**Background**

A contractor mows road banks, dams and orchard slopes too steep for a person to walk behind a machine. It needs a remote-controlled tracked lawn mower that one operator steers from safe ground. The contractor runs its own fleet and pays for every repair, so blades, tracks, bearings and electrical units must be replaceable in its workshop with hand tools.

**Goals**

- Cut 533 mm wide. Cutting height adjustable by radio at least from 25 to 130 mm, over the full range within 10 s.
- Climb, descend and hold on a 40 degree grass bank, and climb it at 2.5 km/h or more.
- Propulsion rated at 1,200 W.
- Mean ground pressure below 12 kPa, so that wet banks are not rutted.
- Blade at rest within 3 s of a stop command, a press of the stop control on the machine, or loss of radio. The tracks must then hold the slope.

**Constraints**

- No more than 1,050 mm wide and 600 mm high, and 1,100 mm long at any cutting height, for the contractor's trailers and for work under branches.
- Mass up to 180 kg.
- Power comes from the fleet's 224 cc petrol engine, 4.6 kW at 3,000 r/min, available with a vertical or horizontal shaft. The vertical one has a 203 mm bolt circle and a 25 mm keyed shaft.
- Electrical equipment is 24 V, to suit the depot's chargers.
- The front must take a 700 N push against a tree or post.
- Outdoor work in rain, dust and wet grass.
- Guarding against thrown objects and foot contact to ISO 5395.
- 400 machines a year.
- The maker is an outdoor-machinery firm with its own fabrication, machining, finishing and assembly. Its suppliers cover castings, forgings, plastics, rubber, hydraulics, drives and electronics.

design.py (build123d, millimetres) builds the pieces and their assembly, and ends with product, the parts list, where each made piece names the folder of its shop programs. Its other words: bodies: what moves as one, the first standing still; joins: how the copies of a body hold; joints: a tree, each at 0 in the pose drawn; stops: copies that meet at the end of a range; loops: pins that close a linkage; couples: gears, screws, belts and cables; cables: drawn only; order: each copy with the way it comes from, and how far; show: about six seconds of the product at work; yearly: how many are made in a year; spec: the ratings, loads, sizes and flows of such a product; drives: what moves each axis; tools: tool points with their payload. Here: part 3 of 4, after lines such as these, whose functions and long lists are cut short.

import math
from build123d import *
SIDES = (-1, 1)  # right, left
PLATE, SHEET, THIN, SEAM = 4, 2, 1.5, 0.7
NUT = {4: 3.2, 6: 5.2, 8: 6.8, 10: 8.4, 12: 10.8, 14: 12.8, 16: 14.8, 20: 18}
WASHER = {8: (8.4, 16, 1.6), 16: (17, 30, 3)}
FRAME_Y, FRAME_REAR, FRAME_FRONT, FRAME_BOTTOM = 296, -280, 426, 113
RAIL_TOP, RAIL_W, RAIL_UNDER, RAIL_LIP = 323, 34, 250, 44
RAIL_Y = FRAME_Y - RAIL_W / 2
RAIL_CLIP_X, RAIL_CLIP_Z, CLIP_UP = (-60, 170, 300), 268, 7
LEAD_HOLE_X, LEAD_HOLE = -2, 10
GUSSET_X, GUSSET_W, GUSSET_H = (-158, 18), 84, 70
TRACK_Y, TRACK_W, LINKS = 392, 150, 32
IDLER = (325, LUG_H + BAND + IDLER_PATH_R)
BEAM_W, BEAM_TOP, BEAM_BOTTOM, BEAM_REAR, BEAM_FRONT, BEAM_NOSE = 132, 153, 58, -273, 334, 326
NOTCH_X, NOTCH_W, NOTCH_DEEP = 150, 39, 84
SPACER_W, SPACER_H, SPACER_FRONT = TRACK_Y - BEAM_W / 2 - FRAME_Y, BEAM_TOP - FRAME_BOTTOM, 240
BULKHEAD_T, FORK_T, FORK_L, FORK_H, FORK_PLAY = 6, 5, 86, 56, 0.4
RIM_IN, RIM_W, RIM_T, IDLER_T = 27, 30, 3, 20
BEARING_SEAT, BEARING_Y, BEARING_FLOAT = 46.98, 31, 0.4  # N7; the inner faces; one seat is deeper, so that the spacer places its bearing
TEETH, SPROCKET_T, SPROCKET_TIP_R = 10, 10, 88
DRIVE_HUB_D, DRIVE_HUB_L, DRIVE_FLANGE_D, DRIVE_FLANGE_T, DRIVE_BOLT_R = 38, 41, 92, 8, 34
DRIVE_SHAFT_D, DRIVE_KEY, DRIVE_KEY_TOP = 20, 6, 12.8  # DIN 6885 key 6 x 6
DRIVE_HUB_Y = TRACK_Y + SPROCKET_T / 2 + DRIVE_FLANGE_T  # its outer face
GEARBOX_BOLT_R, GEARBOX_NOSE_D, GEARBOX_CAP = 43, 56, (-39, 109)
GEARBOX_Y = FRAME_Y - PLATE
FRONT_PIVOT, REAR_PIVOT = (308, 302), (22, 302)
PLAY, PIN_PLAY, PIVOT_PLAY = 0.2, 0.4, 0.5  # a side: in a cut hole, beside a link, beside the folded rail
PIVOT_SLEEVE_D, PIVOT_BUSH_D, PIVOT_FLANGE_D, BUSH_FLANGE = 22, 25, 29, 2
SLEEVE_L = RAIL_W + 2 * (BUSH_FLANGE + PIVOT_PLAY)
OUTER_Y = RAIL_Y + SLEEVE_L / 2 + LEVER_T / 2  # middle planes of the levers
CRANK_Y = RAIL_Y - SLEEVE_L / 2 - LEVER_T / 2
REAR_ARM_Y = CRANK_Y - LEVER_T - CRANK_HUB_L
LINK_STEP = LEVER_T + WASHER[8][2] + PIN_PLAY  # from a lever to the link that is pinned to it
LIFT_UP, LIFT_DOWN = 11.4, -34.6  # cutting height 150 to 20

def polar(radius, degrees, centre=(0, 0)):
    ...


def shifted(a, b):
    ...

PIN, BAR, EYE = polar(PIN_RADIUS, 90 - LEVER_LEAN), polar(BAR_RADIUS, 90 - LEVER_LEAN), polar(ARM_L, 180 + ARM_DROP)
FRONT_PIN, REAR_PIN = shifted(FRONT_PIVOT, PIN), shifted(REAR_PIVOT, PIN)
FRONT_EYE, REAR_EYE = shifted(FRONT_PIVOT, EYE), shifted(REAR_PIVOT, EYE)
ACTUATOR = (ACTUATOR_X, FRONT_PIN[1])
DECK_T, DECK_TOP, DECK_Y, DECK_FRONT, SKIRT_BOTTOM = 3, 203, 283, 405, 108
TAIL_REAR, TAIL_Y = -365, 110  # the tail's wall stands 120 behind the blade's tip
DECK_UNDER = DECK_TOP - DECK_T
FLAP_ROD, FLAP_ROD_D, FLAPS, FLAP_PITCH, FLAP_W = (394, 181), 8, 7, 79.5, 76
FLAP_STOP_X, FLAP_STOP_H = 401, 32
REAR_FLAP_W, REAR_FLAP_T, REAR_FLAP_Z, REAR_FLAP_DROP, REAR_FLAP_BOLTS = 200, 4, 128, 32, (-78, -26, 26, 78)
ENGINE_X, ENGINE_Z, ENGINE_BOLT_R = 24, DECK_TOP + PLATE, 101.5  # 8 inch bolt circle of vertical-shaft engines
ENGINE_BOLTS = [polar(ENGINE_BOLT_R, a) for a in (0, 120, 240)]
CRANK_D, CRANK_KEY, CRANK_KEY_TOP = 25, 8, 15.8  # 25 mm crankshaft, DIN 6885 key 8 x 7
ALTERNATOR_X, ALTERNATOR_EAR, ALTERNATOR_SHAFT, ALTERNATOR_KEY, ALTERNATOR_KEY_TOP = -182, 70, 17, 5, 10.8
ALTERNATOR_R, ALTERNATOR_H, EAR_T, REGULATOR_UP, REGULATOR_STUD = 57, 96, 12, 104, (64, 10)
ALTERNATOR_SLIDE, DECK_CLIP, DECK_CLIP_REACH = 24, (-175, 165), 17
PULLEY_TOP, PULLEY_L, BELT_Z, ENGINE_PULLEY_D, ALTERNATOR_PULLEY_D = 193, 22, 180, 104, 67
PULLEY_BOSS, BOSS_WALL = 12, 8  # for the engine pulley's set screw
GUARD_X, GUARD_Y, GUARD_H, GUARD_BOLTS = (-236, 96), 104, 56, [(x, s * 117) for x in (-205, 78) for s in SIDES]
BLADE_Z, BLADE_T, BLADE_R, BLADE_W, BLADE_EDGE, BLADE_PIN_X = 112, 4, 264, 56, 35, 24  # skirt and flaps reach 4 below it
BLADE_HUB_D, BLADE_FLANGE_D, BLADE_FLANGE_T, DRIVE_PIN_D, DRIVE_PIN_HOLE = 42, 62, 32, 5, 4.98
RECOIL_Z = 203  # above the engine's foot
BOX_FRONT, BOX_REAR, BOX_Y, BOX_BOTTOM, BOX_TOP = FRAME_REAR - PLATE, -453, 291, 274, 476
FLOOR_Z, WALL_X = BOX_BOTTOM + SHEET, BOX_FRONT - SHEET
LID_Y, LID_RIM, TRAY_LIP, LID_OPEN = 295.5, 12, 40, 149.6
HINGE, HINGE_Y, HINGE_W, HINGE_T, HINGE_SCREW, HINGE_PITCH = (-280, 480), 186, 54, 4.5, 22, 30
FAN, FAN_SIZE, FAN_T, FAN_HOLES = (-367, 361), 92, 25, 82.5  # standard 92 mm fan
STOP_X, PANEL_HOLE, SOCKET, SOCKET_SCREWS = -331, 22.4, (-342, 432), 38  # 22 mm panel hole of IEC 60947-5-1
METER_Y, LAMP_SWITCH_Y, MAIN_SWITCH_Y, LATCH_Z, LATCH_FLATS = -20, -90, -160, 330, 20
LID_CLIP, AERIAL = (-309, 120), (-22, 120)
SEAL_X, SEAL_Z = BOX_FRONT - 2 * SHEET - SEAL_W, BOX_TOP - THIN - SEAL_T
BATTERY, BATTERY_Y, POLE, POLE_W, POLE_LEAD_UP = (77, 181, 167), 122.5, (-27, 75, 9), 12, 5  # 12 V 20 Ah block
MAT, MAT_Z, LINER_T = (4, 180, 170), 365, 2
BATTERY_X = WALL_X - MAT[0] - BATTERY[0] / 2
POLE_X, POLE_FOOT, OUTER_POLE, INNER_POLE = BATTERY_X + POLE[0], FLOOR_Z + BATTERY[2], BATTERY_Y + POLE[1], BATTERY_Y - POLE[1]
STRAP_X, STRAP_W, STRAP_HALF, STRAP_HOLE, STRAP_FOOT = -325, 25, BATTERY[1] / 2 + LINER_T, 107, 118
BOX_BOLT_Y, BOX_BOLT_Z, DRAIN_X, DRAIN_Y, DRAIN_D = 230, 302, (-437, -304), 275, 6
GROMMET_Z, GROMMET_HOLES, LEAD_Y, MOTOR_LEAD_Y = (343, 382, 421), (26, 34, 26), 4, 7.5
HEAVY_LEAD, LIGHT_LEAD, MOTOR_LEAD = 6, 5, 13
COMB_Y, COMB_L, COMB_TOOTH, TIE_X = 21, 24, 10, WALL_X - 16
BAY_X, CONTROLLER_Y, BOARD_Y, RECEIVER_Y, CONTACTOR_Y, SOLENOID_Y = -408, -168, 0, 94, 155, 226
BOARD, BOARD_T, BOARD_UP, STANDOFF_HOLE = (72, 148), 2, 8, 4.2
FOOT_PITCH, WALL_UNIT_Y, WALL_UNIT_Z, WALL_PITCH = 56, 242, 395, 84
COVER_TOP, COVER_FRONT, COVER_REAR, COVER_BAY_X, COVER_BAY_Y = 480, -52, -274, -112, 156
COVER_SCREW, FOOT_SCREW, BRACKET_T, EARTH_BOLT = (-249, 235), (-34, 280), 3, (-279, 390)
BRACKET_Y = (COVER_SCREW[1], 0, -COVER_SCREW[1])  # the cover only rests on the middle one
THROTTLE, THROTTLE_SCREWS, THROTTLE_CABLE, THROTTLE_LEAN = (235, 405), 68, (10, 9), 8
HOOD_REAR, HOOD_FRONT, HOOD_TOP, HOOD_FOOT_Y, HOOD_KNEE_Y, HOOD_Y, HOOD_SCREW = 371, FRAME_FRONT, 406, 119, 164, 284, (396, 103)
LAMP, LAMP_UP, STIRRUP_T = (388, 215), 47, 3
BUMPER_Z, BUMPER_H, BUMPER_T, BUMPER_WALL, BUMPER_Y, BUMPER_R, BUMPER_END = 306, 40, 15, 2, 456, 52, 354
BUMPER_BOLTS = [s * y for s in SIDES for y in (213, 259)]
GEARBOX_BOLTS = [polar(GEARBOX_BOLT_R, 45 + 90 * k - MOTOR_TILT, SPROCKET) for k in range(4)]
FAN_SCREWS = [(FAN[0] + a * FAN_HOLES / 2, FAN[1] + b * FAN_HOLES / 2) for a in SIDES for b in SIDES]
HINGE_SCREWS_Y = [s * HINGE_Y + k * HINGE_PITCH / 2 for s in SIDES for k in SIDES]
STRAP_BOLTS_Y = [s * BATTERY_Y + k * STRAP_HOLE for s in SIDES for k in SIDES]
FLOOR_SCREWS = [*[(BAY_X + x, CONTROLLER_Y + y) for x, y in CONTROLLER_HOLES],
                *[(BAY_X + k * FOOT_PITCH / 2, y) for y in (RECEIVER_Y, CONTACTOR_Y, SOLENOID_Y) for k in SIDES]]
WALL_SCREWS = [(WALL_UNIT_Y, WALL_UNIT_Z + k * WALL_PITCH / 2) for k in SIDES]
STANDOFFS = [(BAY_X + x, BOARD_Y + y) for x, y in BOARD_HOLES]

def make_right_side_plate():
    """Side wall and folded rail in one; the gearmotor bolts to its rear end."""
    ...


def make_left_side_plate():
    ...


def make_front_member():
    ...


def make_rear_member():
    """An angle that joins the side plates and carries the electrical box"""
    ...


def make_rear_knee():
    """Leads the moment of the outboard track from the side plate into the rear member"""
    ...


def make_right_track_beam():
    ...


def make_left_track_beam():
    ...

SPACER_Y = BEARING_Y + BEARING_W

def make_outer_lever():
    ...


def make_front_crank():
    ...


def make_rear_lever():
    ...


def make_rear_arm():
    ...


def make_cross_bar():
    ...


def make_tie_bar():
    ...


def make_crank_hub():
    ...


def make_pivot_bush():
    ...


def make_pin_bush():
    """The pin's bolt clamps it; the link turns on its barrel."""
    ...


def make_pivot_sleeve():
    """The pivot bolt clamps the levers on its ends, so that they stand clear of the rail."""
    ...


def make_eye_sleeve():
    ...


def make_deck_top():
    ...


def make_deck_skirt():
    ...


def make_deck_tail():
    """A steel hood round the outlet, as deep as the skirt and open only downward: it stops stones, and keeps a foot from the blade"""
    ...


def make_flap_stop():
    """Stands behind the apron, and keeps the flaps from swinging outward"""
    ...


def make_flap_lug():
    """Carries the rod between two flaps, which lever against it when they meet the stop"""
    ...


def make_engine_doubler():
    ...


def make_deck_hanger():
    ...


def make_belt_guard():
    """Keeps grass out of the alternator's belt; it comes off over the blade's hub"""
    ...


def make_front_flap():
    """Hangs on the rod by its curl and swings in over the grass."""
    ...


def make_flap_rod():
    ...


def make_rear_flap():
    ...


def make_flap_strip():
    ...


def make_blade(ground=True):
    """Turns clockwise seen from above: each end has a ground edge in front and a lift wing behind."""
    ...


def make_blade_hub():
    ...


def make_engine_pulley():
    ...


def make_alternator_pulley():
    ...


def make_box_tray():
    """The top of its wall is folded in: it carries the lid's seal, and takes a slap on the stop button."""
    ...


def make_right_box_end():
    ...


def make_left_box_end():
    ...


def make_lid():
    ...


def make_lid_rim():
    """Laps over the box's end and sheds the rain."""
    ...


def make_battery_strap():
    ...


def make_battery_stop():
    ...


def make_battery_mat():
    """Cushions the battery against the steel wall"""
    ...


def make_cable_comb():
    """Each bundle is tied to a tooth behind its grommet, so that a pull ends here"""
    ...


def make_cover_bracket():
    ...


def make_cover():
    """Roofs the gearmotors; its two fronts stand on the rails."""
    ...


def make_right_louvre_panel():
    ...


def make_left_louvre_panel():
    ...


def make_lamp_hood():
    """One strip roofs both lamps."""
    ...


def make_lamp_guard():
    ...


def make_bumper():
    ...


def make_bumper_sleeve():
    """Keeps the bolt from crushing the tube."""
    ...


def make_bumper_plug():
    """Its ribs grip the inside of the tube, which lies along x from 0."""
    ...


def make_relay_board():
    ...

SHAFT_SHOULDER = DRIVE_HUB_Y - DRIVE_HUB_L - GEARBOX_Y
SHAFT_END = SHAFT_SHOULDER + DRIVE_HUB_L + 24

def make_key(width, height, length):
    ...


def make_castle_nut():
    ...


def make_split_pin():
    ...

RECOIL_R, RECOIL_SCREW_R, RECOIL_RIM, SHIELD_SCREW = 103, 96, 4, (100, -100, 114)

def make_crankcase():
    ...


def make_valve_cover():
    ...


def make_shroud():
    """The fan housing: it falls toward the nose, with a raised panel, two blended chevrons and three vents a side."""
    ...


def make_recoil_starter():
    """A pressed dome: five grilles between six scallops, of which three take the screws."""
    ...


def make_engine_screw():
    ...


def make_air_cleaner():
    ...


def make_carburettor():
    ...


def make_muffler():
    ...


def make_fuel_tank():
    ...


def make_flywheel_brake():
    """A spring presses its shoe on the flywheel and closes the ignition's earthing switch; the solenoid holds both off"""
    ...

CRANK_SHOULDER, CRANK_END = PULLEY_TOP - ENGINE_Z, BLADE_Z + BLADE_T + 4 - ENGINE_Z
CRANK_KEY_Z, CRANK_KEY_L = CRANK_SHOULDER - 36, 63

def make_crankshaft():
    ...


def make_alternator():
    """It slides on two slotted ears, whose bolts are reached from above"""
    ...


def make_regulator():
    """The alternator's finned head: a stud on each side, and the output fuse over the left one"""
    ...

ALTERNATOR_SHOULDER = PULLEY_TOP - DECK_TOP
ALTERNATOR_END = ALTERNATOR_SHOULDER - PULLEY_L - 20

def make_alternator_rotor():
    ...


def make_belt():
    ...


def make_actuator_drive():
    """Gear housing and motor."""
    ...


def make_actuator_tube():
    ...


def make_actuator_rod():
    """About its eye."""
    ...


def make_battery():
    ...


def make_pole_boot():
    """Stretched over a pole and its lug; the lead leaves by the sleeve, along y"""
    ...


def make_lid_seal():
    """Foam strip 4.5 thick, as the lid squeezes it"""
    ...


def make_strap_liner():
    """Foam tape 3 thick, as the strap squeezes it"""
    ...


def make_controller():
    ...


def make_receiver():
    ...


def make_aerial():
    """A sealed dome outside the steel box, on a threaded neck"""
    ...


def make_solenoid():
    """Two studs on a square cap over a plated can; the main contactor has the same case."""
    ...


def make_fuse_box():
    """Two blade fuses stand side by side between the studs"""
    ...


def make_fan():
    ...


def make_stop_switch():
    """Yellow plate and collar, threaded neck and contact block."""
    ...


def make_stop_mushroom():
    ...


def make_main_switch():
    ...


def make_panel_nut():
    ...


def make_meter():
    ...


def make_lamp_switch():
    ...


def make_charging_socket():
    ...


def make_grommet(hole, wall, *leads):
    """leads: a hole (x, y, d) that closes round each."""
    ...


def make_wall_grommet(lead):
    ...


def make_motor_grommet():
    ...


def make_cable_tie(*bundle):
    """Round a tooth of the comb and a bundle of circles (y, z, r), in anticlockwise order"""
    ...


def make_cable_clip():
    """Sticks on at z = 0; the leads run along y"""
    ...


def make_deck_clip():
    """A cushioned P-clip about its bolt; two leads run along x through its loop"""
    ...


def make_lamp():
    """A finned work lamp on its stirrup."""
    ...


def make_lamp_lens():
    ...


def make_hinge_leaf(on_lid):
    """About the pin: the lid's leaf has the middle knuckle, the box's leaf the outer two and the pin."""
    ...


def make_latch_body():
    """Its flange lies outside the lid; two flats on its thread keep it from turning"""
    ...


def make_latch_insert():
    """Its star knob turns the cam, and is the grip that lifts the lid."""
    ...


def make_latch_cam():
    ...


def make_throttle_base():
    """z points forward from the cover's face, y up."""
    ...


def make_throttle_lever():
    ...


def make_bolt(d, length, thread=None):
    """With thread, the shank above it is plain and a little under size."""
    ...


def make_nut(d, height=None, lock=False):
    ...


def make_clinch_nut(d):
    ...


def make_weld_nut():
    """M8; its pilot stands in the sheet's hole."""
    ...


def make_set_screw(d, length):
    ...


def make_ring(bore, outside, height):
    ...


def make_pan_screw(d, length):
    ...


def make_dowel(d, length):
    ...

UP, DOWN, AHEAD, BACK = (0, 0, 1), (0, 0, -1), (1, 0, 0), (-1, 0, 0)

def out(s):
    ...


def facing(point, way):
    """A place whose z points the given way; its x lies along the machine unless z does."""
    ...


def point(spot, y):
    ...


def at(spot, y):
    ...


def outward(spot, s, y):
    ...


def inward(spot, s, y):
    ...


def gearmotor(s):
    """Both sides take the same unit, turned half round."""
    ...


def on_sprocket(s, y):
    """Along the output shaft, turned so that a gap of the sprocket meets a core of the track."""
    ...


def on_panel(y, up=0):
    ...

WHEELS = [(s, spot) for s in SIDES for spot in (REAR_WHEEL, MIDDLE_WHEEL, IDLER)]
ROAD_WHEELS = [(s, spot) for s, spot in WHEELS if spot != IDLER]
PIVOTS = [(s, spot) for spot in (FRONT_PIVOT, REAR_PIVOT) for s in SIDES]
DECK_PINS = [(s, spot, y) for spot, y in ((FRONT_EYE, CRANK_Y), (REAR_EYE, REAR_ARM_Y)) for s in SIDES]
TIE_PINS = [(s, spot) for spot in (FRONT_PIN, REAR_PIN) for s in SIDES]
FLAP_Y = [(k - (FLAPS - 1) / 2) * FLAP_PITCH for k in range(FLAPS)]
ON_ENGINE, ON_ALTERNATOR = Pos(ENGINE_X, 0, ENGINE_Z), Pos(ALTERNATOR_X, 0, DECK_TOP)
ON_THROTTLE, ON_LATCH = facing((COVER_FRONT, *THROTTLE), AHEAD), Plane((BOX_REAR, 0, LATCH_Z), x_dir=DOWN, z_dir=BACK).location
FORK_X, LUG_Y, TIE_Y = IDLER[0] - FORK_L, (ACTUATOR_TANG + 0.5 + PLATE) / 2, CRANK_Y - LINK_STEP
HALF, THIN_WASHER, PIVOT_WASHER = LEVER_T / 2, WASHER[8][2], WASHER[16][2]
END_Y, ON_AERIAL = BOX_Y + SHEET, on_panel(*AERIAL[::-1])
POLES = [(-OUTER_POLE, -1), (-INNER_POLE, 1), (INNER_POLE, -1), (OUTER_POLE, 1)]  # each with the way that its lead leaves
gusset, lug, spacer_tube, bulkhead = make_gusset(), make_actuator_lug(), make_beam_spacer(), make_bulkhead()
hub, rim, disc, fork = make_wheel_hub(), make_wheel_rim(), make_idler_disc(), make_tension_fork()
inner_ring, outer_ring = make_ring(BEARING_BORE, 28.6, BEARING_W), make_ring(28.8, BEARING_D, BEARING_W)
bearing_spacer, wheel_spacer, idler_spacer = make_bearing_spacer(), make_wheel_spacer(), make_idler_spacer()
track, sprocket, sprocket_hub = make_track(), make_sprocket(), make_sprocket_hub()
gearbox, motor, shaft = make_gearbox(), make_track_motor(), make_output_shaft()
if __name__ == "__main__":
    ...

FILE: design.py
    outer_lever, front_crank, rear_lever, rear_arm = make_outer_lever(), make_front_crank(), make_rear_lever(), make_rear_arm()
    crank_hub, tie_bar, hanger, flap, flap_lug = make_crank_hub(), make_tie_bar(), make_deck_hanger(), make_front_flap(), make_flap_lug()
    pivot_bush, pin_bush, pivot_sleeve, eye_sleeve = make_pivot_bush(), make_pin_bush(), make_pivot_sleeve(), make_eye_sleeve()
    drive, tube, rod = make_actuator_drive(), make_actuator_tube(), make_actuator_rod()
    battery, strap, fan, boot, solenoid = make_battery(), make_battery_strap(), make_fan(), make_pole_boot(), make_solenoid()
    battery_stop, lead_grommet, bumper_sleeve = make_battery_stop(), make_grommet(LEAD_HOLE, PLATE, (0, 0, 6)), make_bumper_sleeve()
    lid_rim, bracket, guard, lamp, lens = make_lid_rim(), make_cover_bracket(), make_lamp_guard(), make_lamp(), make_lamp_lens()
    box_leaf, lid_leaf, panel_nut = make_hinge_leaf(on_lid=False), make_hinge_leaf(on_lid=True), make_panel_nut()
    axle, axle_nut, castle_nut, split_pin = make_bolt(20, 160, 52), make_nut(20, lock=True), make_castle_nut(), make_split_pin()
    drive_key, shaft_washer, drive_pin = make_key(DRIVE_KEY, DRIVE_KEY, 32), make_ring(15, 44, 3), make_dowel(DRIVE_PIN_D, 14)
    m6x10, m6x12, m6x16, m6x20, m8x20, m8x25 = [make_bolt(*size) for size in ((6, 10), (6, 12), (6, 16), (6, 20), (8, 20), (8, 25))]
    m8x30, m8x35, m8x80, m10x35, m12x120 = [make_bolt(*size) for size in ((8, 30), (8, 35, 22), (8, 80), (10, 35), (12, 120))]
    m16x80, m16x110 = make_bolt(16, 80), make_bolt(16, 110)
    lock4, lock6, clinch4, clinch6 = make_nut(4, lock=True), make_nut(6, lock=True), make_clinch_nut(4), make_clinch_nut(6)
    knee, mat, liner, cable_clip, deck_clip = make_rear_knee(), make_battery_mat(), make_strap_liner(), make_cable_clip(), make_deck_clip()
    tie, weld_nut, engine_screw, bumper_plug = make_cable_tie((0, 0, 9)), make_weld_nut(), make_engine_screw(), make_bumper_plug()
    lock8, lock10, lock16, nut12, thin12 = make_nut(8, lock=True), make_nut(10, lock=True), make_nut(16, lock=True), make_nut(12), make_nut(12, 6)
    washer8, washer16, standoff = make_ring(*WASHER[8]), make_ring(*WASHER[16]), make_ring(3, STANDOFF_HOLE, BOARD_UP)
    pan3x6, pan4x6, pan4x8, pan4x10, pan4x35, pan6x10 = [make_pan_screw(*size) for size in ((3, 6), (4, 6), (4, 8), (4, 10), (4, 35), (6, 10))]

    assembly = Compound(children=[
        Pos(0, -FRAME_Y, 0) * make_right_side_plate(),  # Right side plate-1
        Pos(0, FRAME_Y, 0) * make_left_side_plate(),  # Left side plate-1
        make_front_member(),  # Front member-1
        make_rear_member(),  # Rear member-1
        *[Pos(FRAME_REAR + PLATE / 2, 0, 0) * Rot(0, 0, 90 - 90 * s) * knee for s in SIDES],  # Rear knee
        Pos(0, -TRACK_Y, 0) * make_right_track_beam(),  # Right track beam-1
        Pos(0, TRACK_Y, 0) * make_left_track_beam(),  # Left track beam-1
        *[Pos(FRAME_REAR, s * (FRAME_Y + SPACER_W / 2), BEAM_TOP - SPACER_H / 2) * spacer_tube for s in SIDES],  # Beam spacer
        *[Pos(x, s * FRAME_Y, BEAM_TOP) * Rot(0, 0, 90 - 90 * s) * gusset for s in SIDES for x in GUSSET_X],  # Gusset
        *[Pos(NOTCH_X, s * TRACK_Y, IDLER[1]) * bulkhead for s in SIDES],  # Bulkhead
        *[at(ACTUATOR, s * RAIL_Y + k * LUG_Y) * lug for s in SIDES for k in SIDES],  # Actuator lug
        *[Pos(LEAD_HOLE_X, s * RAIL_Y, RAIL_TOP) * lead_grommet for s in SIDES],  # Lead grommet
        *[Pos(x, s * (FRAME_Y - PLATE), RAIL_CLIP_Z) * Rot(90 * s, 0, 0) * Rot(0, 0, 90) * cable_clip for s in SIDES for x in RAIL_CLIP_X],  # Cable clip
        *[facing((LID_CLIP[0], s * LID_CLIP[1], BOX_TOP - THIN), DOWN) * cable_clip for s in SIDES],  # Cable clip

        *[outward(spot, 1, s * TRACK_Y) * hub for s, spot in ROAD_WHEELS],  # Wheel hub
        *[outward(IDLER, 1, s * TRACK_Y) * hub for s in SIDES],  # Idler hub
        *[outward(spot, k, k * s * TRACK_Y + RIM_IN) * rim for s, spot in ROAD_WHEELS for k in SIDES],  # Wheel rim
        *[outward(IDLER, s, TRACK_Y) * disc for s in SIDES],  # Idler disc
        *[outward(spot, k, k * s * TRACK_Y + BEARING_Y) * outer_ring for s, spot in WHEELS for k in SIDES],  # Bearing outer ring
        *[outward(spot, k, k * s * TRACK_Y + BEARING_Y) * inner_ring for s, spot in WHEELS for k in SIDES],  # Bearing inner ring
        *[outward(spot, s, TRACK_Y - BEARING_Y) * bearing_spacer for s, spot in WHEELS],  # Bearing spacer
        *[outward(spot, k, k * s * TRACK_Y + SPACER_Y) * wheel_spacer for s, spot in ROAD_WHEELS for k in SIDES],  # Wheel spacer
        *[outward(IDLER, k, k * s * TRACK_Y + SPACER_Y) * idler_spacer for s in SIDES for k in SIDES],  # Idler spacer
        *[outward(spot, s, TRACK_Y + BEAM_W / 2) * Rot(0, 0, 30) * axle for s, spot in WHEELS],  # Axle bolt
        *[inward(spot, s, TRACK_Y - BEAM_W / 2) * axle_nut for s, spot in WHEELS],  # Axle nut
        *[at(IDLER, s * TRACK_Y) * fork for s in SIDES],  # Tension fork
        *[facing((FORK_X + FORK_T, s * TRACK_Y, IDLER[1]), AHEAD) * m12x120 for s in SIDES],  # Tension bolt
        *[facing((x, s * TRACK_Y, IDLER[1]), way) * nut12 for s in SIDES for x, way in ((FORK_X, BACK), (NOTCH_X, AHEAD))],  # Tension nut
        *[facing((NOTCH_X + NUT[12], s * TRACK_Y, IDLER[1]), AHEAD) * thin12 for s in SIDES],  # Tension lock nut
        *[Pos(0, s * TRACK_Y, 0) * track for s in SIDES],  # Track

        *[gearmotor(s) * gearbox for s in SIDES],  # Gearbox
        *[gearmotor(s) * motor for s in SIDES],  # Track motor
        *[on_sprocket(s, GEARBOX_Y) * shaft for s in SIDES],  # Output shaft
        *[outward(spot, s, FRAME_Y) * m8x20 for s in SIDES for spot in GEARBOX_BOLTS],  # Gearbox bolt
        *[on_sprocket(s, GEARBOX_Y) * Pos(DRIVE_KEY_TOP - DRIVE_KEY - 0.3, 0, SHAFT_SHOULDER + 20) * drive_key for s in SIDES],  # Drive key
        *[on_sprocket(s, DRIVE_HUB_Y - DRIVE_HUB_L) * sprocket_hub for s in SIDES],  # Sprocket hub
        *[on_sprocket(s, TRACK_Y) * sprocket for s in SIDES],  # Sprocket
        *[on_sprocket(s, TRACK_Y - SPROCKET_T / 2) * Pos(polar(DRIVE_BOLT_R, 45 + 90 * k)) * Rot(180, 0, 0) * m8x20 for s in SIDES for k in range(4)],  # Sprocket bolt
        *[on_sprocket(s, DRIVE_HUB_Y) * shaft_washer for s in SIDES],  # Shaft washer
        *[on_sprocket(s, DRIVE_HUB_Y + 3) * castle_nut for s in SIDES],  # Castle nut
        *[on_sprocket(s, GEARBOX_Y + SHAFT_END - 7) * split_pin for s in SIDES],  # Split pin

        *[outward(spot, k, k * s * RAIL_Y + RAIL_W / 2) * pivot_bush for s, spot in PIVOTS for k in SIDES],  # Pivot bush
        *[outward(spot, s, RAIL_Y - SLEEVE_L / 2) * pivot_sleeve for s, spot in PIVOTS],  # Pivot sleeve
        *[at(FRONT_PIVOT, s * OUTER_Y) * outer_lever for s in SIDES],  # Outer lever
        *[at(FRONT_PIVOT, s * CRANK_Y) * front_crank for s in SIDES],  # Front crank
        at(shifted(FRONT_PIVOT, BAR), 0) * make_cross_bar(),  # Cross-bar-1
        *[at(REAR_PIVOT, s * CRANK_Y) * rear_lever for s in SIDES],  # Rear lever
        *[inward(REAR_PIVOT, s, CRANK_Y - HALF) * crank_hub for s in SIDES],  # Crank hub
        *[at(REAR_PIVOT, s * REAR_ARM_Y) * rear_arm for s in SIDES],  # Rear arm
        *[outward(spot, s, OUTER_Y + (HALF if spot == FRONT_PIVOT else -HALF)) * washer16 for s, spot in PIVOTS],  # Pivot washer
        *[outward(FRONT_PIVOT, s, OUTER_Y + HALF + PIVOT_WASHER) * m16x80 for s in SIDES],  # Front pivot bolt
        *[outward(REAR_PIVOT, s, OUTER_Y - HALF + PIVOT_WASHER) * m16x110 for s in SIDES],  # Rear pivot bolt
        *[inward(spot, s, (CRANK_Y if spot == FRONT_PIVOT else REAR_ARM_Y) - HALF) * lock16 for s, spot in PIVOTS],  # Pivot nut
        *[at(REAR_PIN, s * TIE_Y) * tie_bar for s in SIDES],  # Tie bar
        *[inward(spot, s, TIE_Y - HALF - PIN_PLAY) * pin_bush for s, spot in TIE_PINS],  # Pin bush
        *[outward(spot, s, y + HALF + PIN_PLAY) * pin_bush for s, spot, y in DECK_PINS],  # Pin bush
        *[inward(spot, s, CRANK_Y - HALF) * washer8 for s, spot in TIE_PINS],  # Pin washer
        *[inward(spot, s, y - HALF - PIN_PLAY) * washer8 for s, spot, y in DECK_PINS],  # Pin washer
        *[inward(spot, s, TIE_Y - HALF - PIN_PLAY - BUSH_FLANGE) * lock8 for s, spot in TIE_PINS],  # Pin nut
        *[outward(FRONT_EYE, s, CRANK_Y + HALF + PIN_PLAY + BUSH_FLANGE) * lock8 for s in SIDES],  # Pin nut
        *[inward(REAR_EYE, s, REAR_ARM_Y - LINK_STEP - HALF) * lock8 for s in SIDES],  # Pin nut
        *[outward(FRONT_PIN, s, OUTER_Y + HALF) * m8x80 for s in SIDES],  # Lever bolt
        *[outward(REAR_PIN, s, CRANK_Y + HALF) * m8x30 for s in SIDES],  # Pin bolt
        *[inward(FRONT_EYE, s, CRANK_Y - LINK_STEP - HALF) * m8x30 for s in SIDES],  # Pin bolt
        *[outward(REAR_EYE, s, REAR_ARM_Y + HALF + PIN_PLAY + BUSH_FLANGE) * m8x30 for s in SIDES],  # Pin bolt
        *[outward(FRONT_PIN, s, RAIL_Y - SLEEVE_L / 2) * eye_sleeve for s in SIDES],  # Eye sleeve
        *[at(ACTUATOR, s * RAIL_Y) * drive for s in SIDES],  # Actuator drive
        *[at(ACTUATOR, s * RAIL_Y) * tube for s in SIDES],  # Actuator tube
        *[at(FRONT_PIN, s * RAIL_Y) * rod for s in SIDES],  # Actuator rod
        *[inward(ACTUATOR, s, RAIL_Y - LUG_Y - PLATE / 2) * m8x35 for s in SIDES],  # Actuator bolt
        *[outward(ACTUATOR, s, RAIL_Y + LUG_Y + PLATE / 2) * lock8 for s in SIDES],  # Actuator nut

        make_deck_top(),  # Deck top-1
        make_deck_skirt(),  # Deck skirt-1
        make_deck_tail(),  # Deck tail-1
        Pos(FLAP_STOP_X, 0, DECK_UNDER) * make_flap_stop(),  # Flap stop-1
        *[at(FLAP_ROD, y + FLAP_PITCH / 2) * flap_lug for y in FLAP_Y[:-1]],  # Flap lug
        Pos(ENGINE_X, 0, DECK_TOP) * make_engine_doubler(),  # Engine doubler-1
        *[at(spot, s * (y - LINK_STEP)) * hanger for s, spot, y in DECK_PINS],  # Deck hanger
        *[at(FLAP_ROD, y) * flap for y in FLAP_Y],  # Front flap
        outward(FLAP_ROD, 1, 0) * make_flap_rod(),  # Flap rod-1
        *[outward(FLAP_ROD, s, DECK_Y) * lock8 for s in SIDES],  # Flap nut
        Pos(TAIL_REAR, 0, REAR_FLAP_Z) * make_rear_flap(),  # Rear flap-1
        Pos(TAIL_REAR - REAR_FLAP_T, 0, REAR_FLAP_Z) * make_flap_strip(),  # Flap strip-1
        *[facing((TAIL_REAR - REAR_FLAP_T - DECK_T, y, REAR_FLAP_Z), BACK) * m6x20 for y in REAR_FLAP_BOLTS],  # Flap bolt
        *[facing((TAIL_REAR + DECK_T, y, REAR_FLAP_Z), AHEAD) * lock6 for y in REAR_FLAP_BOLTS],  # Strip nut
        *[Pos(DECK_CLIP[0], s * DECK_CLIP[1], DECK_TOP) * Rot(0, 0, 90 - 90 * s) * deck_clip for s in SIDES],  # Deck clip
        *[facing((DECK_CLIP[0], s * DECK_CLIP[1], DECK_UNDER), DOWN) * m6x16 for s in SIDES],  # Clip bolt
        *[Pos(DECK_CLIP[0], s * DECK_CLIP[1], DECK_TOP + 2) * lock6 for s in SIDES],  # Clip nut
        ON_ENGINE * make_crankcase(),  # Crankcase-1
        ON_ENGINE * make_valve_cover(),  # Valve cover-1
        ON_ENGINE * make_shroud(),  # Shroud-1
        ON_ENGINE * Pos(0, 0, RECOIL_Z) * make_recoil_starter(),  # Recoil starter-1
        *[ON_ENGINE * Pos(*polar(RECOIL_SCREW_R, a), RECOIL_Z + RECOIL_RIM) * engine_screw for a in (0, 120, 240)],  # Engine screw
        ON_ENGINE * facing(SHIELD_SCREW, out(-1)) * engine_screw,  # Engine screw-4
        ON_ENGINE * make_air_cleaner(),  # Air cleaner-1
        ON_ENGINE * make_carburettor(),  # Carburettor-1
        ON_ENGINE * make_muffler(),  # Muffler-1
        ON_ENGINE * make_fuel_tank(),  # Fuel tank-1
        ON_ENGINE * make_flywheel_brake(),  # Flywheel brake-1
        ON_ENGINE * make_crankshaft(),  # Crankshaft-1
        *[facing((ENGINE_X + x, y, DECK_UNDER), DOWN) * m8x25 for x, y in ENGINE_BOLTS],  # Engine bolt
        ON_ENGINE * Pos(CRANK_KEY_TOP - 7.3, 0, CRANK_KEY_Z) * make_key(CRANK_KEY, 7, CRANK_KEY_L),  # Crank key-1
        Pos(ENGINE_X, 0, PULLEY_TOP - PULLEY_L) * make_engine_pulley(),  # Engine pulley-1
        outward((ENGINE_X, PULLEY_TOP - PULLEY_L - PULLEY_BOSS / 2), 1, CRANK_D / 2 - 0.01 + 8) * make_set_screw(6, 8),  # Pulley screw-1
        Pos(ENGINE_X, 0, BLADE_Z + BLADE_T) * make_blade_hub(),  # Blade hub-1
        *[Pos(ENGINE_X + k * BLADE_PIN_X, 0, BLADE_Z + 0.5) * drive_pin for k in SIDES],  # Drive pin
        Pos(ENGINE_X, 0, BLADE_Z) * make_blade(),  # Blade-1
        facing((ENGINE_X, 0, BLADE_Z), DOWN) * make_ring(10.5, 60, 4),  # Blade washer-1
        facing((ENGINE_X, 0, BLADE_Z - 4), DOWN) * m10x35,  # Blade bolt-1
        ON_ALTERNATOR * make_alternator(),  # Alternator-1
        ON_ALTERNATOR * make_alternator_rotor(),  # Alternator rotor-1
        ON_ALTERNATOR * Pos(0, 0, REGULATOR_UP) * make_regulator(),  # Regulator-1
        *[ON_ALTERNATOR * Pos(0, s * ALTERNATOR_EAR, EAR_T) * washer8 for s in SIDES],  # Alternator washer
        *[ON_ALTERNATOR * Pos(0, s * ALTERNATOR_EAR, EAR_T + THIN_WASHER) * m8x25 for s in SIDES],  # Alternator bolt
        *[facing((ALTERNATOR_X, s * ALTERNATOR_EAR, DECK_UNDER), DOWN) * weld_nut for s in SIDES],  # Alternator nut
        ON_ALTERNATOR * Pos(ALTERNATOR_KEY_TOP - ALTERNATOR_KEY - 0.3, 0, ALTERNATOR_SHOULDER - 10) * make_key(ALTERNATOR_KEY, ALTERNATOR_KEY, 16),  # Alternator key-1
        Pos(ALTERNATOR_X, 0, PULLEY_TOP - PULLEY_L) * make_alternator_pulley(),  # Alternator pulley-1
        facing((ALTERNATOR_X, 0, PULLEY_TOP - PULLEY_L), DOWN) * make_nut(14, lock=True),  # Pulley nut-1
        Pos(0, 0, BELT_Z) * make_belt(),  # V-belt-1
        make_belt_guard(),  # Belt guard-1
        *[facing((x, y, DECK_UNDER - THIN), DOWN) * m6x10 for x, y in GUARD_BOLTS],  # Guard bolt
        *[Pos(x, y, DECK_TOP) * clinch6 for x, y in GUARD_BOLTS],  # Guard nut

        make_box_tray(),  # Box tray-1
        Pos(0, -BOX_Y - SHEET / 2, 0) * make_right_box_end(),  # Right box end-1
        Pos(0, BOX_Y + SHEET / 2, 0) * make_left_box_end(),  # Left box end-1
        *[Pos(0, y, 0) * bracket for y in BRACKET_Y],  # Cover bracket

        Pos(WALL_X, COMB_Y, 0) * make_cable_comb(),  # Cable comb-1
        *[Pos(TIE_X, 0, z) * tie for z in GROMMET_Z[::2]],  # Cable tie
        Pos(TIE_X, 0, GROMMET_Z[1]) * make_cable_tie(*[(s * MOTOR_LEAD_Y, 0, MOTOR_LEAD / 2 + 0.2) for s in (1, -1, 1)]),  # Motor cable tie-1
        Pos(SEAL_X, 0, SEAL_Z) * make_lid_seal(),  # Lid seal-1
        *[facing((WALL_X, s * BOX_BOLT_Y, BOX_BOLT_Z), BACK) * m8x25 for s in SIDES],  # Box bolt
        *[facing((FRAME_REAR + PLATE, s * BOX_BOLT_Y, BOX_BOLT_Z), AHEAD) * lock8 for s in SIDES],  # Box nut
        facing((BOX_FRONT, *EARTH_BOLT), AHEAD) * m6x16,  # Earth bolt-1
        facing((WALL_X, *EARTH_BOLT), BACK) * lock6,  # Earth nut-1
        facing((BOX_FRONT, 0, GROMMET_Z[0]), AHEAD) * make_wall_grommet(HEAVY_LEAD),  # Grommet-1
        facing((BOX_FRONT, 0, GROMMET_Z[1]), AHEAD) * make_motor_grommet(),  # Motor grommet-1
        facing((BOX_FRONT, 0, GROMMET_Z[2]), AHEAD) * make_wall_grommet(LIGHT_LEAD),  # Upper grommet-1
        *[Pos(BATTERY_X, s * BATTERY_Y, FLOOR_Z) * battery for s in SIDES],  # Battery
        *[Pos(POLE_X, y, POLE_FOOT) * Rot(0, 0, 90 - 90 * way) * boot for y, way in POLES],  # Pole boot
        *[Pos(WALL_X, s * BATTERY_Y, MAT_Z) * mat for s in SIDES],  # Battery mat
        *[Pos(BATTERY_X - BATTERY[0] / 2, s * BATTERY_Y, FLOOR_Z) * battery_stop for s in SIDES],  # Battery stop
        *[Pos(STRAP_X, s * BATTERY_Y, FLOOR_Z) * strap for s in SIDES],  # Battery strap
        *[Pos(STRAP_X, s * BATTERY_Y, FLOOR_Z) * liner for s in SIDES],  # Strap liner
        *[Pos(STRAP_X, y, FLOOR_Z + SHEET) * m6x12 for y in STRAP_BOLTS_Y],  # Strap bolt
        *[facing((STRAP_X, y, BOX_BOTTOM - PLATE), DOWN) * clinch6 for y in STRAP_BOLTS_Y],  # Strap nut
        Pos(BAY_X, CONTROLLER_Y, FLOOR_Z) * make_controller(),  # Motor controller-1
        Pos(BAY_X, RECEIVER_Y, FLOOR_Z) * make_receiver(),  # Receiver-1
        Pos(BAY_X, CONTACTOR_Y, FLOOR_Z) * solenoid,  # Main contactor-1
        Pos(BAY_X, SOLENOID_Y, FLOOR_Z) * solenoid,  # Starter solenoid-1
        *[Pos(x, y, FLOOR_Z + 3) * pan4x8 for x, y in FLOOR_SCREWS],  # Floor screw
        *[facing((x, y, BOX_BOTTOM), DOWN) * clinch4 for x, y in FLOOR_SCREWS],  # Floor nut
        facing((WALL_X, WALL_UNIT_Y, WALL_UNIT_Z), BACK) * Rot(0, 0, 90) * make_fuse_box(),  # Fuse box-1
        *[facing((WALL_X - 3, y, z), BACK) * pan4x8 for y, z in WALL_SCREWS],  # Wall screw
        *[facing((BOX_FRONT, y, z), AHEAD) * clinch4 for y, z in WALL_SCREWS],  # Wall nut
        *[Pos(x, y, BOX_BOTTOM) * standoff for x, y in STANDOFFS],  # Standoff
        Pos(BAY_X, BOARD_Y, BOX_BOTTOM + BOARD_UP) * make_relay_board(),  # Relay board-1
        *[Pos(x, y, BOX_BOTTOM + BOARD_UP + BOARD_T) * pan3x6 for x, y in STANDOFFS],  # Board screw
        *[facing(point(FAN, y), out(1)) * fan for y in (-BOX_Y, BOX_Y - FAN_T)],  # Fan
        *[outward(spot, s, END_Y) * pan4x35 for s in SIDES for spot in FAN_SCREWS],  # Fan screw
        *[inward(spot, s, BOX_Y - FAN_T) * lock4 for s in SIDES for spot in FAN_SCREWS],  # Fan nut
        outward(SOCKET, 1, END_Y) * make_charging_socket(),  # Charging socket-1
        *[outward((SOCKET[0] + k * SOCKET_SCREWS / 2, SOCKET[1]), 1, END_Y + 3) * pan4x8 for k in SIDES],  # Socket screw
        *[inward((SOCKET[0] + k * SOCKET_SCREWS / 2, SOCKET[1]), 1, BOX_Y) * clinch4 for k in SIDES],  # Socket nut
        make_lid(),  # Lid-1
        *[Pos(0, s * (LID_Y - THIN / 2), 0) * lid_rim for s in SIDES],  # Lid rim
        *[at(HINGE, s * HINGE_Y) * box_leaf for s in SIDES],  # Hinge box leaf
        *[at(HINGE, s * HINGE_Y) * lid_leaf for s in SIDES],  # Hinge lid leaf
        *[facing((BOX_FRONT + HINGE_T, y, HINGE[1] - HINGE_SCREW), AHEAD) * pan4x10 for y in HINGE_SCREWS_Y],  # Hinge box screw
        *[facing((WALL_X, y, HINGE[1] - HINGE_SCREW), BACK) * clinch4 for y in HINGE_SCREWS_Y],  # Hinge nut
        *[facing((HINGE[0] - HINGE_SCREW, y, BOX_TOP - THIN), DOWN) * pan4x6 for y in HINGE_SCREWS_Y],  # Hinge lid screw
        Pos(STOP_X, 0, BOX_TOP) * make_stop_switch(),  # Stop switch-1
        Pos(STOP_X, 0, BOX_TOP) * make_stop_mushroom(),  # Stop mushroom-1
        on_panel(MAIN_SWITCH_Y) * make_main_switch(),  # Main switch-1
        on_panel(LAMP_SWITCH_Y) * make_lamp_switch(),  # Lamp switch-1
        on_panel(METER_Y) * make_meter(),  # Voltmeter-1
        ON_AERIAL * make_aerial(),  # Aerial-1
        ON_LATCH * make_latch_body(),  # Latch body-1
        ON_LATCH * make_latch_insert(),  # Latch insert-1
        ON_LATCH * make_latch_cam(),  # Latch cam-1
        *[place * Pos(0, 0, -THIN - 5) * panel_nut for place in (Pos(STOP_X, 0, BOX_TOP), on_panel(MAIN_SWITCH_Y), ON_LATCH, ON_AERIAL)],  # Panel nut

        make_cover(),  # Cover-1
        Pos(0, SHEET / 2 - FRAME_Y, 0) * make_right_louvre_panel(),  # Right louvre panel-1
        Pos(0, FRAME_Y - SHEET / 2, 0) * make_left_louvre_panel(),  # Left louvre panel-1
        *[Pos(COVER_SCREW[0], s * COVER_SCREW[1], COVER_TOP) * pan6x10 for s in SIDES],  # Cover screw
        *[facing((COVER_SCREW[0], s * COVER_SCREW[1], COVER_TOP - SHEET - BRACKET_T), DOWN) * clinch6 for s in SIDES],  # Cover nut
        *[Pos(FOOT_SCREW[0], s * FOOT_SCREW[1], RAIL_TOP + SHEET) * m6x12 for s in SIDES],  # Foot bolt
        *[facing((FOOT_SCREW[0], s * FOOT_SCREW[1], RAIL_TOP - PLATE), DOWN) * clinch6 for s in SIDES],  # Foot nut
        ON_THROTTLE * make_throttle_base(),  # Throttle base-1
        ON_THROTTLE * Rot(0, 0, -THROTTLE_LEAN) * make_throttle_lever(),  # Throttle lever-1
        *[ON_THROTTLE * Pos(k * THROTTLE_SCREWS / 2, 0, 3) * pan4x8 for k in SIDES],  # Throttle screw
        *[facing((COVER_FRONT - SHEET, THROTTLE[0] + k * THROTTLE_SCREWS / 2, THROTTLE[1]), BACK) * clinch4 for k in SIDES],  # Throttle nut
        make_lamp_hood(),  # Lamp hood-1
        *[Pos(HOOD_FRONT + SHEET / 2, 0, 0) * Rot(0, 0, 90 - 90 * s) * guard for s in SIDES],  # Lamp guard
        *[Pos(HOOD_SCREW[0], s * HOOD_SCREW[1], RAIL_TOP + SHEET) * m8x20 for s in SIDES],  # Hood bolt
        *[facing((HOOD_SCREW[0], s * HOOD_SCREW[1], RAIL_TOP - PLATE), DOWN) * lock8 for s in SIDES],  # Hood nut
        *[Pos(LAMP[0], s * LAMP[1], RAIL_TOP) * lamp for s in SIDES],  # Lamp
        *[Pos(LAMP[0], s * LAMP[1], RAIL_TOP) * lens for s in SIDES],  # Lamp lens
        *[facing((LAMP[0], s * LAMP[1], RAIL_TOP - PLATE), DOWN) * m8x20 for s in SIDES],  # Lamp bolt
        *[Pos(LAMP[0], s * LAMP[1], RAIL_TOP + STIRRUP_T) * lock8 for s in SIDES],  # Lamp nut
        Pos(0, 0, BUMPER_Z) * make_bumper(),  # Bumper-1
        *[Pos(BUMPER_END, s * BUMPER_Y, BUMPER_Z) * bumper_plug for s in SIDES],  # Bumper plug
        *[facing((FRAME_FRONT, y, BUMPER_Z), AHEAD) * bumper_sleeve for y in BUMPER_BOLTS],  # Bumper sleeve
        *[facing((FRAME_FRONT + BUMPER_T, y, BUMPER_Z), AHEAD) * Rot(0, 0, 30) * m10x35 for y in BUMPER_BOLTS],  # Bumper bolt
        *[facing((FRAME_FRONT - PLATE, y, BUMPER_Z), BACK) * lock10 for y in BUMPER_BOLTS],  # Bumper nut
    ])


# ---------------------------------------------------------------- product

BLUE, GREY, BLACK, GOLD = "#1238c4 paint", "#2c3942 paint", "#1b1c1e paint", "#b9a95c metal"
STEEL, DC01, TURNED = "mild steel S235", "steel DC01", "free-cutting steel 11SMnPb30"


def made(material, finish, *names):
    return {name: {"folder": name.lower().replace(" ", "_").replace("-", "_"), "material": material, "finish": finish} for name in names}


def standard(size, *names, finish=GOLD):
    return {name: {"bought": size, "finish": finish} for name in names}


def unit(name, finish, grams, material="steel", **more):
    return {"bought": name, "finish": finish, "material": material, "grams": grams, **more}


def thread(male, d, pitch, start, end):
    return {"male": male, "d": d, "pitch": pitch, "from": list(start), "to": list(end)}


def c(name, *numbers):
    """Copies of a piece by number."""
    return [f"{name}-{n}" for n in numbers or (1,)]


def every(name, count):
    return c(name, *range(1, count + 1))


def one(*names):
    return [f"{name}-1" for name in names]


def nth(n, *names):
    return [f"{name}-{n}" for name in names]


def put(copies, way=UP, travel=40, **more):
    return {"put": copies, "from": list(way), "travel": travel, **more}


def led(copies, *moves):
    return {"put": copies, "path": [list(move) for move in moves]}


def first(*copies):
    return {"put": list(copies)}


def group(name, *steps):
    return {"group": name, "steps": list(steps)}


def hinge(name, on, moves, place, axis=(0, 1, 0), **more):
    return {"name": name, "type": "hinge", "on": on, "moves": moves, "at": list(place), "axis": list(axis), **more}


def cable(d, finish, *corners):
    """A run through corners (x, y, z) on the frame, or (x, y, z, body); each corner is rounded to four diameters, or as far as its legs let it."""
    places, on = [Vector(p[:3]) for p in corners], [p[3] if len(p) > 3 else "frame" for p in corners]
    legs = [b - a for a, b in zip(places, places[1:])]
    room = [leg.length - 2 if k in (0, len(legs) - 1) else 0.49 * leg.length for k, leg in enumerate(legs)]
    through = [(on[0], places[0], legs[0])]
    for k, (body, place, a, b) in enumerate(zip(on[1:], places[1:], legs, legs[1:])):
        back = min(4 * d * math.tan(math.radians(a.get_angle(b) / 2)), *room[k:k + 2])
        through += [(body, place - a.normalized() * back, a), (body, place + b.normalized() * back, b)]
    through.append((on[-1], places[-1], legs[-1]))
    return {"d": d, "finish": finish, "through": [[body, [round(v, 1) for v in place], [round(v, 3) for v in way.normalized()]] for body, place, way in through]}


ENGINE = "petrol engine 224 cc OHV, vertical shaft, 4.6 kW at 3000 r/min, electric and recoil start, 4 N m flywheel brake held off by a solenoid 24 V 1 A"
GEARMOTOR = "geared brushless motor 24 V 600 W, 3000 r/min, 35:1, with Hall sensors and spring brake"
ACTUATOR_UNIT = "push-only linear actuator 24 V 3 A, 1500 N, 52 mm stroke, 8 mm/s, self-locking screw with limit switches"
GENERATOR, BEARING = "permanent-magnet alternator 28 V 1600 W with fan, regulator and 70 A fuse", "sealed ball bearing 6204-2RS, 20 x 47 x 14"
STOP, LAMP_UNIT = "emergency stop switch 22 mm, 2 NC, 24 V 10 A", "LED work lamp 24 V 18 W"
HINGE_UNIT, LATCH, THROTTLE_UNIT = "adjustable torque hinge 54 mm, 3 N m", "quarter-turn cam latch with star knob", "throttle lever with friction disc"
NECK = [thread(True, 22, 1.5, (0, 0, 0), (0, 0, -14))]

pieces = {
    **made(STEEL, BLUE, "Right side plate", "Left side plate", "Front member", "Rear member", "Rear knee", "Right track beam", "Left track beam", "Beam spacer",
           "Gusset", "Bulkhead", "Actuator lug", "Tension fork", "Cover bracket"),
    **made(DC01, BLUE, "Box tray", "Battery stop", "Cable comb", "Right box end", "Left box end", "Lid", "Lid rim", "Cover", "Right louvre panel", "Left louvre panel", "Lamp hood", "Lamp guard"),
    **made(STEEL, GREY, "Outer lever", "Front crank", "Cross-bar", "Rear lever", "Crank hub", "Rear arm", "Tie bar", "Deck top", "Deck skirt",
           "Deck tail", "Flap stop", "Flap lug", "Engine doubler", "Deck hanger", "Flap strip", "Bumper"),
    **made(DC01, BLACK, "Front flap", "Belt guard"),
    **made(STEEL, BLACK, "Idler hub", "Idler disc", "Battery strap"),
    **made(STEEL, GOLD, "Wheel hub", "Flap rod"),
    **made(DC01, GOLD, "Wheel rim"),
    **made(STEEL, "zinc steel", "Wheel spacer", "Idler spacer"),
    **made("steel C45", "zinc steel", "Bearing spacer"),
    **made(TURNED, "zinc steel", "Pivot sleeve", "Eye sleeve", "Bumper sleeve", "Engine pulley", "Alternator pulley"),
    **made("steel C45", "#33373b paint", "Sprocket", "Sprocket hub", "Blade hub"),
    **made("alloy steel 42CrMo4", BLACK, "Blade"),
    **made("phosphor bronze", "bronze", "Pivot bush", "Pin bush"),
    **made("rubber EPDM", "black rubber", "Rear flap", "Battery mat"),
    **made("FR4", "green plastic", "Relay board"),
    "Track": unit("rubber track 150 x 60 x 32 with steel cores and cords", "#26282b rubber", 8500, "rubber NR"),
    "Gearbox": unit(GEARMOTOR, BLACK, 2400, "aluminium", threads=[thread(False, 8, 1.25, (x, 0, z), (x, 22, z)) for x, z in [polar(GEARBOX_BOLT_R, 45 + 90 * k) for k in range(4)]]),
    "Track motor": unit(GEARMOTOR, "#2b2f34 paint", 3100, "aluminium"),
    "Output shaft": unit(GEARMOTOR, "steel", 500, threads=[thread(True, 14, 1.5, (0, 0, SHAFT_END - 25), (0, 0, SHAFT_END))]),
    "Crankcase": unit(ENGINE, "#2a2b2d paint", 7800, "aluminium", threads=[thread(False, 8, 1.25, (*p, 0), (*p, 22)) for p in ENGINE_BOLTS]),
    "Valve cover": unit(ENGINE, "#9aa1a8 metal", 150, "aluminium"),
    "Shroud": unit(ENGINE, "#202225 plastic", 600, "PP"),
    "Recoil starter": unit(ENGINE, BLACK, 650),
    "Air cleaner": unit(ENGINE, "#202225 plastic", 400, "PP"),
    "Carburettor": unit(ENGINE, "zinc steel", 450, "aluminium"),
    "Muffler": unit(ENGINE, "#2b2c2d paint", 950),
    "Fuel tank": unit(ENGINE, "black plastic", 400, "HDPE"),
    "Engine screw": unit(ENGINE, "zinc steel", 6),
    "Flywheel brake": unit(ENGINE, "zinc steel", 300),
    "Crankshaft": unit(ENGINE, "steel", 3600, threads=[thread(False, 10, 1.5, (0, 0, CRANK_END), (0, 0, CRANK_END + 32))]),
    "Alternator": unit(GENERATOR, "aluminium", 3100, "aluminium"),
    "Regulator": unit(GENERATOR, "aluminium", 350, "aluminium"),
    "Alternator rotor": unit(GENERATOR, "steel", 1100, threads=[thread(True, 14, 2, (0, 0, ALTERNATOR_END + 21), (0, 0, ALTERNATOR_END))]),
    "V-belt": unit("V-belt XPZ 670", "black rubber", 50, "rubber CR"),  # datum diameters 100 and 63 at 206 centres
    "Actuator drive": unit(ACTUATOR_UNIT, "#8e948e paint", 750, "aluminium"),
    "Actuator tube": unit(ACTUATOR_UNIT, "aluminium", 150, "aluminium"),
    "Actuator rod": unit(ACTUATOR_UNIT, "chrome", 200),
    "Battery": unit("sealed lead-acid battery 12 V 20 Ah", "black plastic", 5900, "ABS"),
    "Motor controller": unit("two-channel brushless motor controller 24 V, 2 x 60 A peak, brake outputs, pulse inputs with failsafe", "aluminium", 800, "aluminium"),
    "Receiver": unit("radio receiver 2.4 GHz, 8 channels, 5 V 0.1 A, SMA socket", "black plastic", 30, "ABS"),
    "Aerial": unit("panel-mount dome aerial 2.4 GHz, IP67, with coaxial lead and SMA plug", "black plastic", 40, "ABS", threads=NECK),
    "Main contactor": unit("DC contactor 150 A, coil 24 V 0.4 A", GOLD, 260),
    "Starter solenoid": unit("starter solenoid 150 A, coil 24 V 2 A", GOLD, 220),
    "Fuse box": unit("battery fuse box 32 V with an 80 A strip fuse, and blade fuses of 15 A and 10 A", "black plastic", 70, "PA6"),
    "Fan": unit("fan 92 x 25, 24 V 3 W", "black plastic", 95, "PBT"),  # the right one blows in, the left one out
    "Charging socket": unit("charging socket with rain flap, 24 V 10 A", "black plastic", 25, "PA6"),
    "Stop switch": unit(STOP, "#f2d21a plastic", 35, "PA6", threads=NECK),
    "Stop mushroom": unit(STOP, "#d5202a plastic", 10, "PA6"),
    "Main switch": unit("rotary main switch 22 mm, 24 V 20 A", "black plastic", 45, "PA6", threads=NECK),
    "Lamp switch": {"bought": "SWITCH rocker", "finish": "black plastic"},
    "Voltmeter": unit("snap-in panel voltmeter 8 to 48 V, 10 mA", "black plastic", 20, "ABS"),
    "Panel nut": unit("panel nut M22 x 1.5", "black plastic", 3, "PA6", threads=[thread(False, 22, 1.5, (0, 0, 0), (0, 0, 5))]),
    "Latch body": unit(LATCH, "black plastic", 20, "zinc", threads=[thread(True, 22, 1.5, (0, 0, 0), (0, 0, -9))]),
    "Latch insert": unit(LATCH, "black plastic", 25, "zinc"),
    "Latch cam": unit(LATCH, "zinc steel", 18),
    "Hinge box leaf": unit(HINGE_UNIT, BLACK, 50, "zinc"),
    "Hinge lid leaf": unit(HINGE_UNIT, BLACK, 45, "zinc", threads=[thread(False, 4, 0.7, (-HINGE_SCREW, k * HINGE_PITCH / 2, -4), (-HINGE_SCREW, k * HINGE_PITCH / 2, 0.5)) for k in SIDES]),
    "Throttle base": unit(THROTTLE_UNIT, "black plastic", 45, "PA6"),
    "Throttle lever": unit(THROTTLE_UNIT, "#d5202a plastic", 20, "PA6"),
    "Lamp": unit(LAMP_UNIT, BLACK, 260, "aluminium"),
    "Lamp lens": unit(LAMP_UNIT, "chrome", 20, "PC"),
    "Grommet": unit("rubber grommet for four 6 mm leads, hole 26, wall 2", "black rubber", 4, "rubber EPDM"),
    "Upper grommet": unit("rubber grommet for four 5 mm leads, hole 26, wall 2", "black rubber", 4, "rubber EPDM"),
    "Motor grommet": unit("rubber grommet for two 13 mm cables, hole 34, wall 2", "black rubber", 6, "rubber EPDM"),
    "Bumper plug": unit("ribbed tube plug 40 x 15", "black plastic", 4, "LDPE"),
    "Pole boot": unit("battery terminal boot for 10 mm2", "black rubber", 4, "rubber EPDM"),
    "Lid seal": unit("self-adhesive closed-cell EPDM foam strip 9 x 4.5", "black rubber", 4, "foam"),
    "Lead grommet": unit("rubber grommet 6 x 10 x 4", "black rubber", 1, "rubber EPDM"),
    "Strap liner": unit("self-adhesive foam tape 25 x 3", "black rubber", 4, "foam"),
    "Cable tie": unit("cable tie 4.8 x 120", "black plastic", 1, "PA6"),
    "Motor cable tie": unit("cable tie 4.8 x 160", "black plastic", 1, "PA6"),
    "Cable clip": unit("self-adhesive cable clip 19 x 19 for 10 mm", "black plastic", 1, "PA6"),
    "Deck clip": unit("rubber-lined P-clip DIN 3016, 12 x 15", "zinc steel", 9),
    "Axle bolt": unit("hexagon bolt with plain shank, DIN 931 M20 x 160, 8.8", GOLD, 460, threads=[thread(True, 20, 2.5, (0, 0, -108), (0, 0, -160))]),
    "Actuator bolt": unit("hexagon bolt with plain shank, DIN 931 M8 x 35, 8.8", GOLD, 19, threads=[thread(True, 8, 1.25, (0, 0, -13), (0, 0, -35))]),
    "Castle nut": unit("castle nut DIN 935 M14 x 1.5", "blackened steel", 27, threads=[thread(False, 14, 1.5, (0, 0, 0), (0, 0, 16))]),
    "Alternator nut": unit("hexagon weld nut DIN 929 M8", GREY, 6, threads=[thread(False, 8, 1.25, (0, 0, -0.8), (0, 0, 6.5))]),
    "Split pin": unit("split pin ISO 1234 3.2 x 32", GOLD, 2, set=True),
    "Shaft washer": unit("washer DIN 9021 15 x 44 x 3", "blackened steel", 32),
    "Blade washer": unit("hardened blade washer 10.5 x 60 x 4", "blackened steel", 86),  # it shuts the drive pins in
    "Drive key": unit("parallel key DIN 6885 A 6 x 6 x 32", "steel", 9),
    "Crank key": unit("parallel key DIN 6885 A 8 x 7 x 63", "steel", 27),
    "Alternator key": unit("parallel key DIN 6885 A 5 x 5 x 16", "steel", 3),
    "Bearing outer ring": unit(BEARING, "steel", 72),
    "Bearing inner ring": unit(BEARING, "steel", 34),
    **standard("ISO2338 5x14", "Drive pin", finish="steel"),  # unhardened: at a strike the two shear at 330 N m, and the crankshaft bears 600
    # Bolts and screws that have no lock nut go in with thread locker.
    **standard("ISO4026 M6x8", "Pulley screw", finish="blackened steel"),
    **standard("ISO4017 M6x10", "Guard bolt"),
    **standard("ISO4017 M6x12", "Strap bolt", "Foot bolt"),
    **standard("ISO4017 M6x16", "Earth bolt", "Clip bolt"),
    **standard("ISO4017 M6x20", "Flap bolt"),
    **standard("ISO4017 M8x20", "Gearbox bolt", "Sprocket bolt", "Hood bolt", "Lamp bolt"),
    **standard("ISO4017 M8x25", "Engine bolt", "Alternator bolt", "Box bolt"),
    **standard("ISO4017 M8x30", "Pin bolt"),
    **standard("ISO4017 M8x80", "Lever bolt"),
    **standard("ISO4017 M10x35", "Blade bolt", "Bumper bolt"),
    **standard("ISO4017 M12x120", "Tension bolt"),
    **standard("ISO4017 M16x80", "Front pivot bolt"),
    **standard("ISO4017 M16x110", "Rear pivot bolt"),
    **standard("ISO4032 M12", "Tension nut"),
    **standard("ISO4035 M12", "Tension lock nut"),
    **standard("ISO10511 M4", "Fan nut"),
    **standard("ISO7040 M6", "Earth nut", "Strip nut", "Clip nut"),
    **standard("ISO7040 M8", "Pin nut", "Flap nut", "Lamp nut", "Hood nut", "Box nut"),
    **standard("ISO7040 M8", "Actuator nut"),  # only run up to the lug, so that the eye stays free
    **standard("ISO7040 M10", "Bumper nut"),
    **standard("ISO7040 M14", "Pulley nut"),
    **standard("ISO7040 M16", "Pivot nut"),  # tightened to 100 N m: 31 kN, 185 MPa in the sleeve
    **standard("ISO7040 M20", "Axle nut"),  # tightened to 150 N m: 38 kN, 160 MPa on the spacers' ends, 209 on the notched ones
    **standard("CLINCH M4", "Floor nut", "Wall nut", "Hinge nut", "Socket nut", "Throttle nut", finish="zinc steel"),
    **standard("CLINCH M6", "Guard nut", "Strap nut", "Cover nut", "Foot nut", finish="zinc steel"),
    **standard("ISO7089 M8", "Pin washer", "Alternator washer"),
    **standard("ISO7089 M16", "Pivot washer"),
    **standard("ISO7045 M3x6", "Board screw", finish="zinc steel"),
    **standard("ISO7045 M4x6", "Hinge lid screw", finish="zinc steel"),
    **standard("ISO7045 M4x8", "Floor screw", "Wall screw", "Socket screw", "Throttle screw", finish="zinc steel"),
    **standard("ISO7045 M4x10", "Hinge box screw", finish="zinc steel"),
    **standard("ISO7045 M4x35", "Fan screw", finish="zinc steel"),
    **standard("ISO7045 M6x10", "Cover screw", finish="zinc steel"),
    **standard("STANDOFF M3x8", "Standoff", finish="zinc steel"),
}

ENGINE_PARTS = [*one("Crankcase", "Valve cover", "Shroud", "Recoil starter", "Air cleaner", "Carburettor", "Muffler", "Fuel tank", "Flywheel brake"), *every("Engine screw", 4)]
GROMMETS = one("Grommet", "Motor grommet", "Upper grommet")
bodies = {
    "frame": one("Right side plate"),
    "front crank": [*every("Outer lever", 2), *every("Front crank", 2), "Cross-bar-1", *every("Front pivot bolt", 2), *every("Lever bolt", 2), *every("Eye sleeve", 2),
                    *[copy for name in ("Pivot sleeve", "Pivot washer", "Pivot nut", "Pin bush", "Pin washer", "Pin nut") for copy in every(name, 2)]],
    "deck": [*one("Deck top", "Deck skirt", "Deck tail", "Flap stop", "Engine doubler", "Flap rod", "Rear flap", "Flap strip", "Alternator", "Regulator", "V-belt", "Belt guard"), *ENGINE_PARTS,
             *every("Deck hanger", 4), *every("Flap lug", FLAPS - 1), *every("Flap nut", 2), *every("Flap bolt", 4), *every("Engine bolt", 3), *every("Alternator washer", 2),
             *every("Alternator bolt", 2), *every("Guard bolt", 4), *every("Guard nut", 4), *every("Strip nut", 4), *c("Pin bolt", 3, 4, 5, 6),
             *every("Alternator nut", 2), *every("Deck clip", 2), *every("Clip bolt", 2), *every("Clip nut", 2),
             *[copy for name in ("Pin bush", "Pin washer", "Pin nut") for copy in c(name, 5, 6, 7, 8)]],
    "blade": [*one("Crankshaft", "Crank key", "Engine pulley", "Pulley screw", "Blade hub", "Blade", "Blade washer", "Blade bolt"), *every("Drive pin", 2)],
    "alternator rotor": one("Alternator rotor", "Alternator key", "Alternator pulley", "Pulley nut"),
    "lid": [*one("Lid", "Stop switch", "Stop mushroom", "Main switch", "Lamp switch", "Voltmeter", "Aerial", "Latch body"), *every("Lid rim", 2), *c("Cable clip", 7, 8),
            *every("Hinge lid leaf", 2), *every("Hinge lid screw", 4), *every("Panel nut", 4)],
    "latch": one("Latch insert", "Latch cam"),
    "throttle": one("Throttle lever"),
    **{f"flap {n}": c("Front flap", n) for n in range(1, FLAPS + 1)},
}
joints = [
    hinge("lift", "frame", "front crank", point(FRONT_PIVOT, 0), range=[LIFT_DOWN, LIFT_UP]),
    hinge("deck", "front crank", "deck", point(FRONT_EYE, 0)),
    hinge("blade", "deck", "blade", (ENGINE_X, 0, BLADE_Z), DOWN),
    hinge("alternator", "deck", "alternator rotor", (ALTERNATOR_X, 0, BELT_Z), DOWN),
    hinge("lid", "frame", "lid", point(HINGE, 0), range=[0, LID_OPEN], after={"latch": 90}, holds_by=["Hinge lid leaf-1", "Hinge box leaf-1"]),
    hinge("latch", "lid", "latch", (BOX_REAR, 0, LATCH_Z), AHEAD, holds_by=["Latch insert-1", "Latch body-1"]),
    hinge("throttle", "frame", "throttle", (COVER_FRONT, *THROTTLE), AHEAD, range=[THROTTLE_LEAN - 40, THROTTLE_LEAN + 40], holds_by=["Throttle lever-1", "Throttle base-1"]),
    *[hinge(f"flap {n}", "deck", f"flap {n}", point(FLAP_ROD, y), slack=True) for n, y in enumerate(FLAP_Y, 1)],
]
stops = [{"joint": "lid", "at": LID_OPEN, "between": ["Stop mushroom-1", "Cover-1"]}]  # past centre
couples = [{"follows": "alternator", "drive": "blade", "between": ["Alternator pulley-1", "Engine pulley-1"], "belt": "V-belt-1"}]
# The flywheel brake and the engine's own drag, 6 N m, stop 0.032 kg m2 from 3000 r/min in 1.7 s.
drives = [{"joint": "blade", "by": ["Crankcase-1", "Crankshaft-1"], "rated": 14, "peak": 15, "speed": 16800, "brake": True},
          # The rods only rest on their nuts: a deck that meets something rides up and back, under 750 N, until the bumper takes over.
          {"joint": "lift", "by": ["Actuator drive-1", "Actuator rod-1"], "rated": 165, "peak": 165, "speed": 7, "brake": True}]
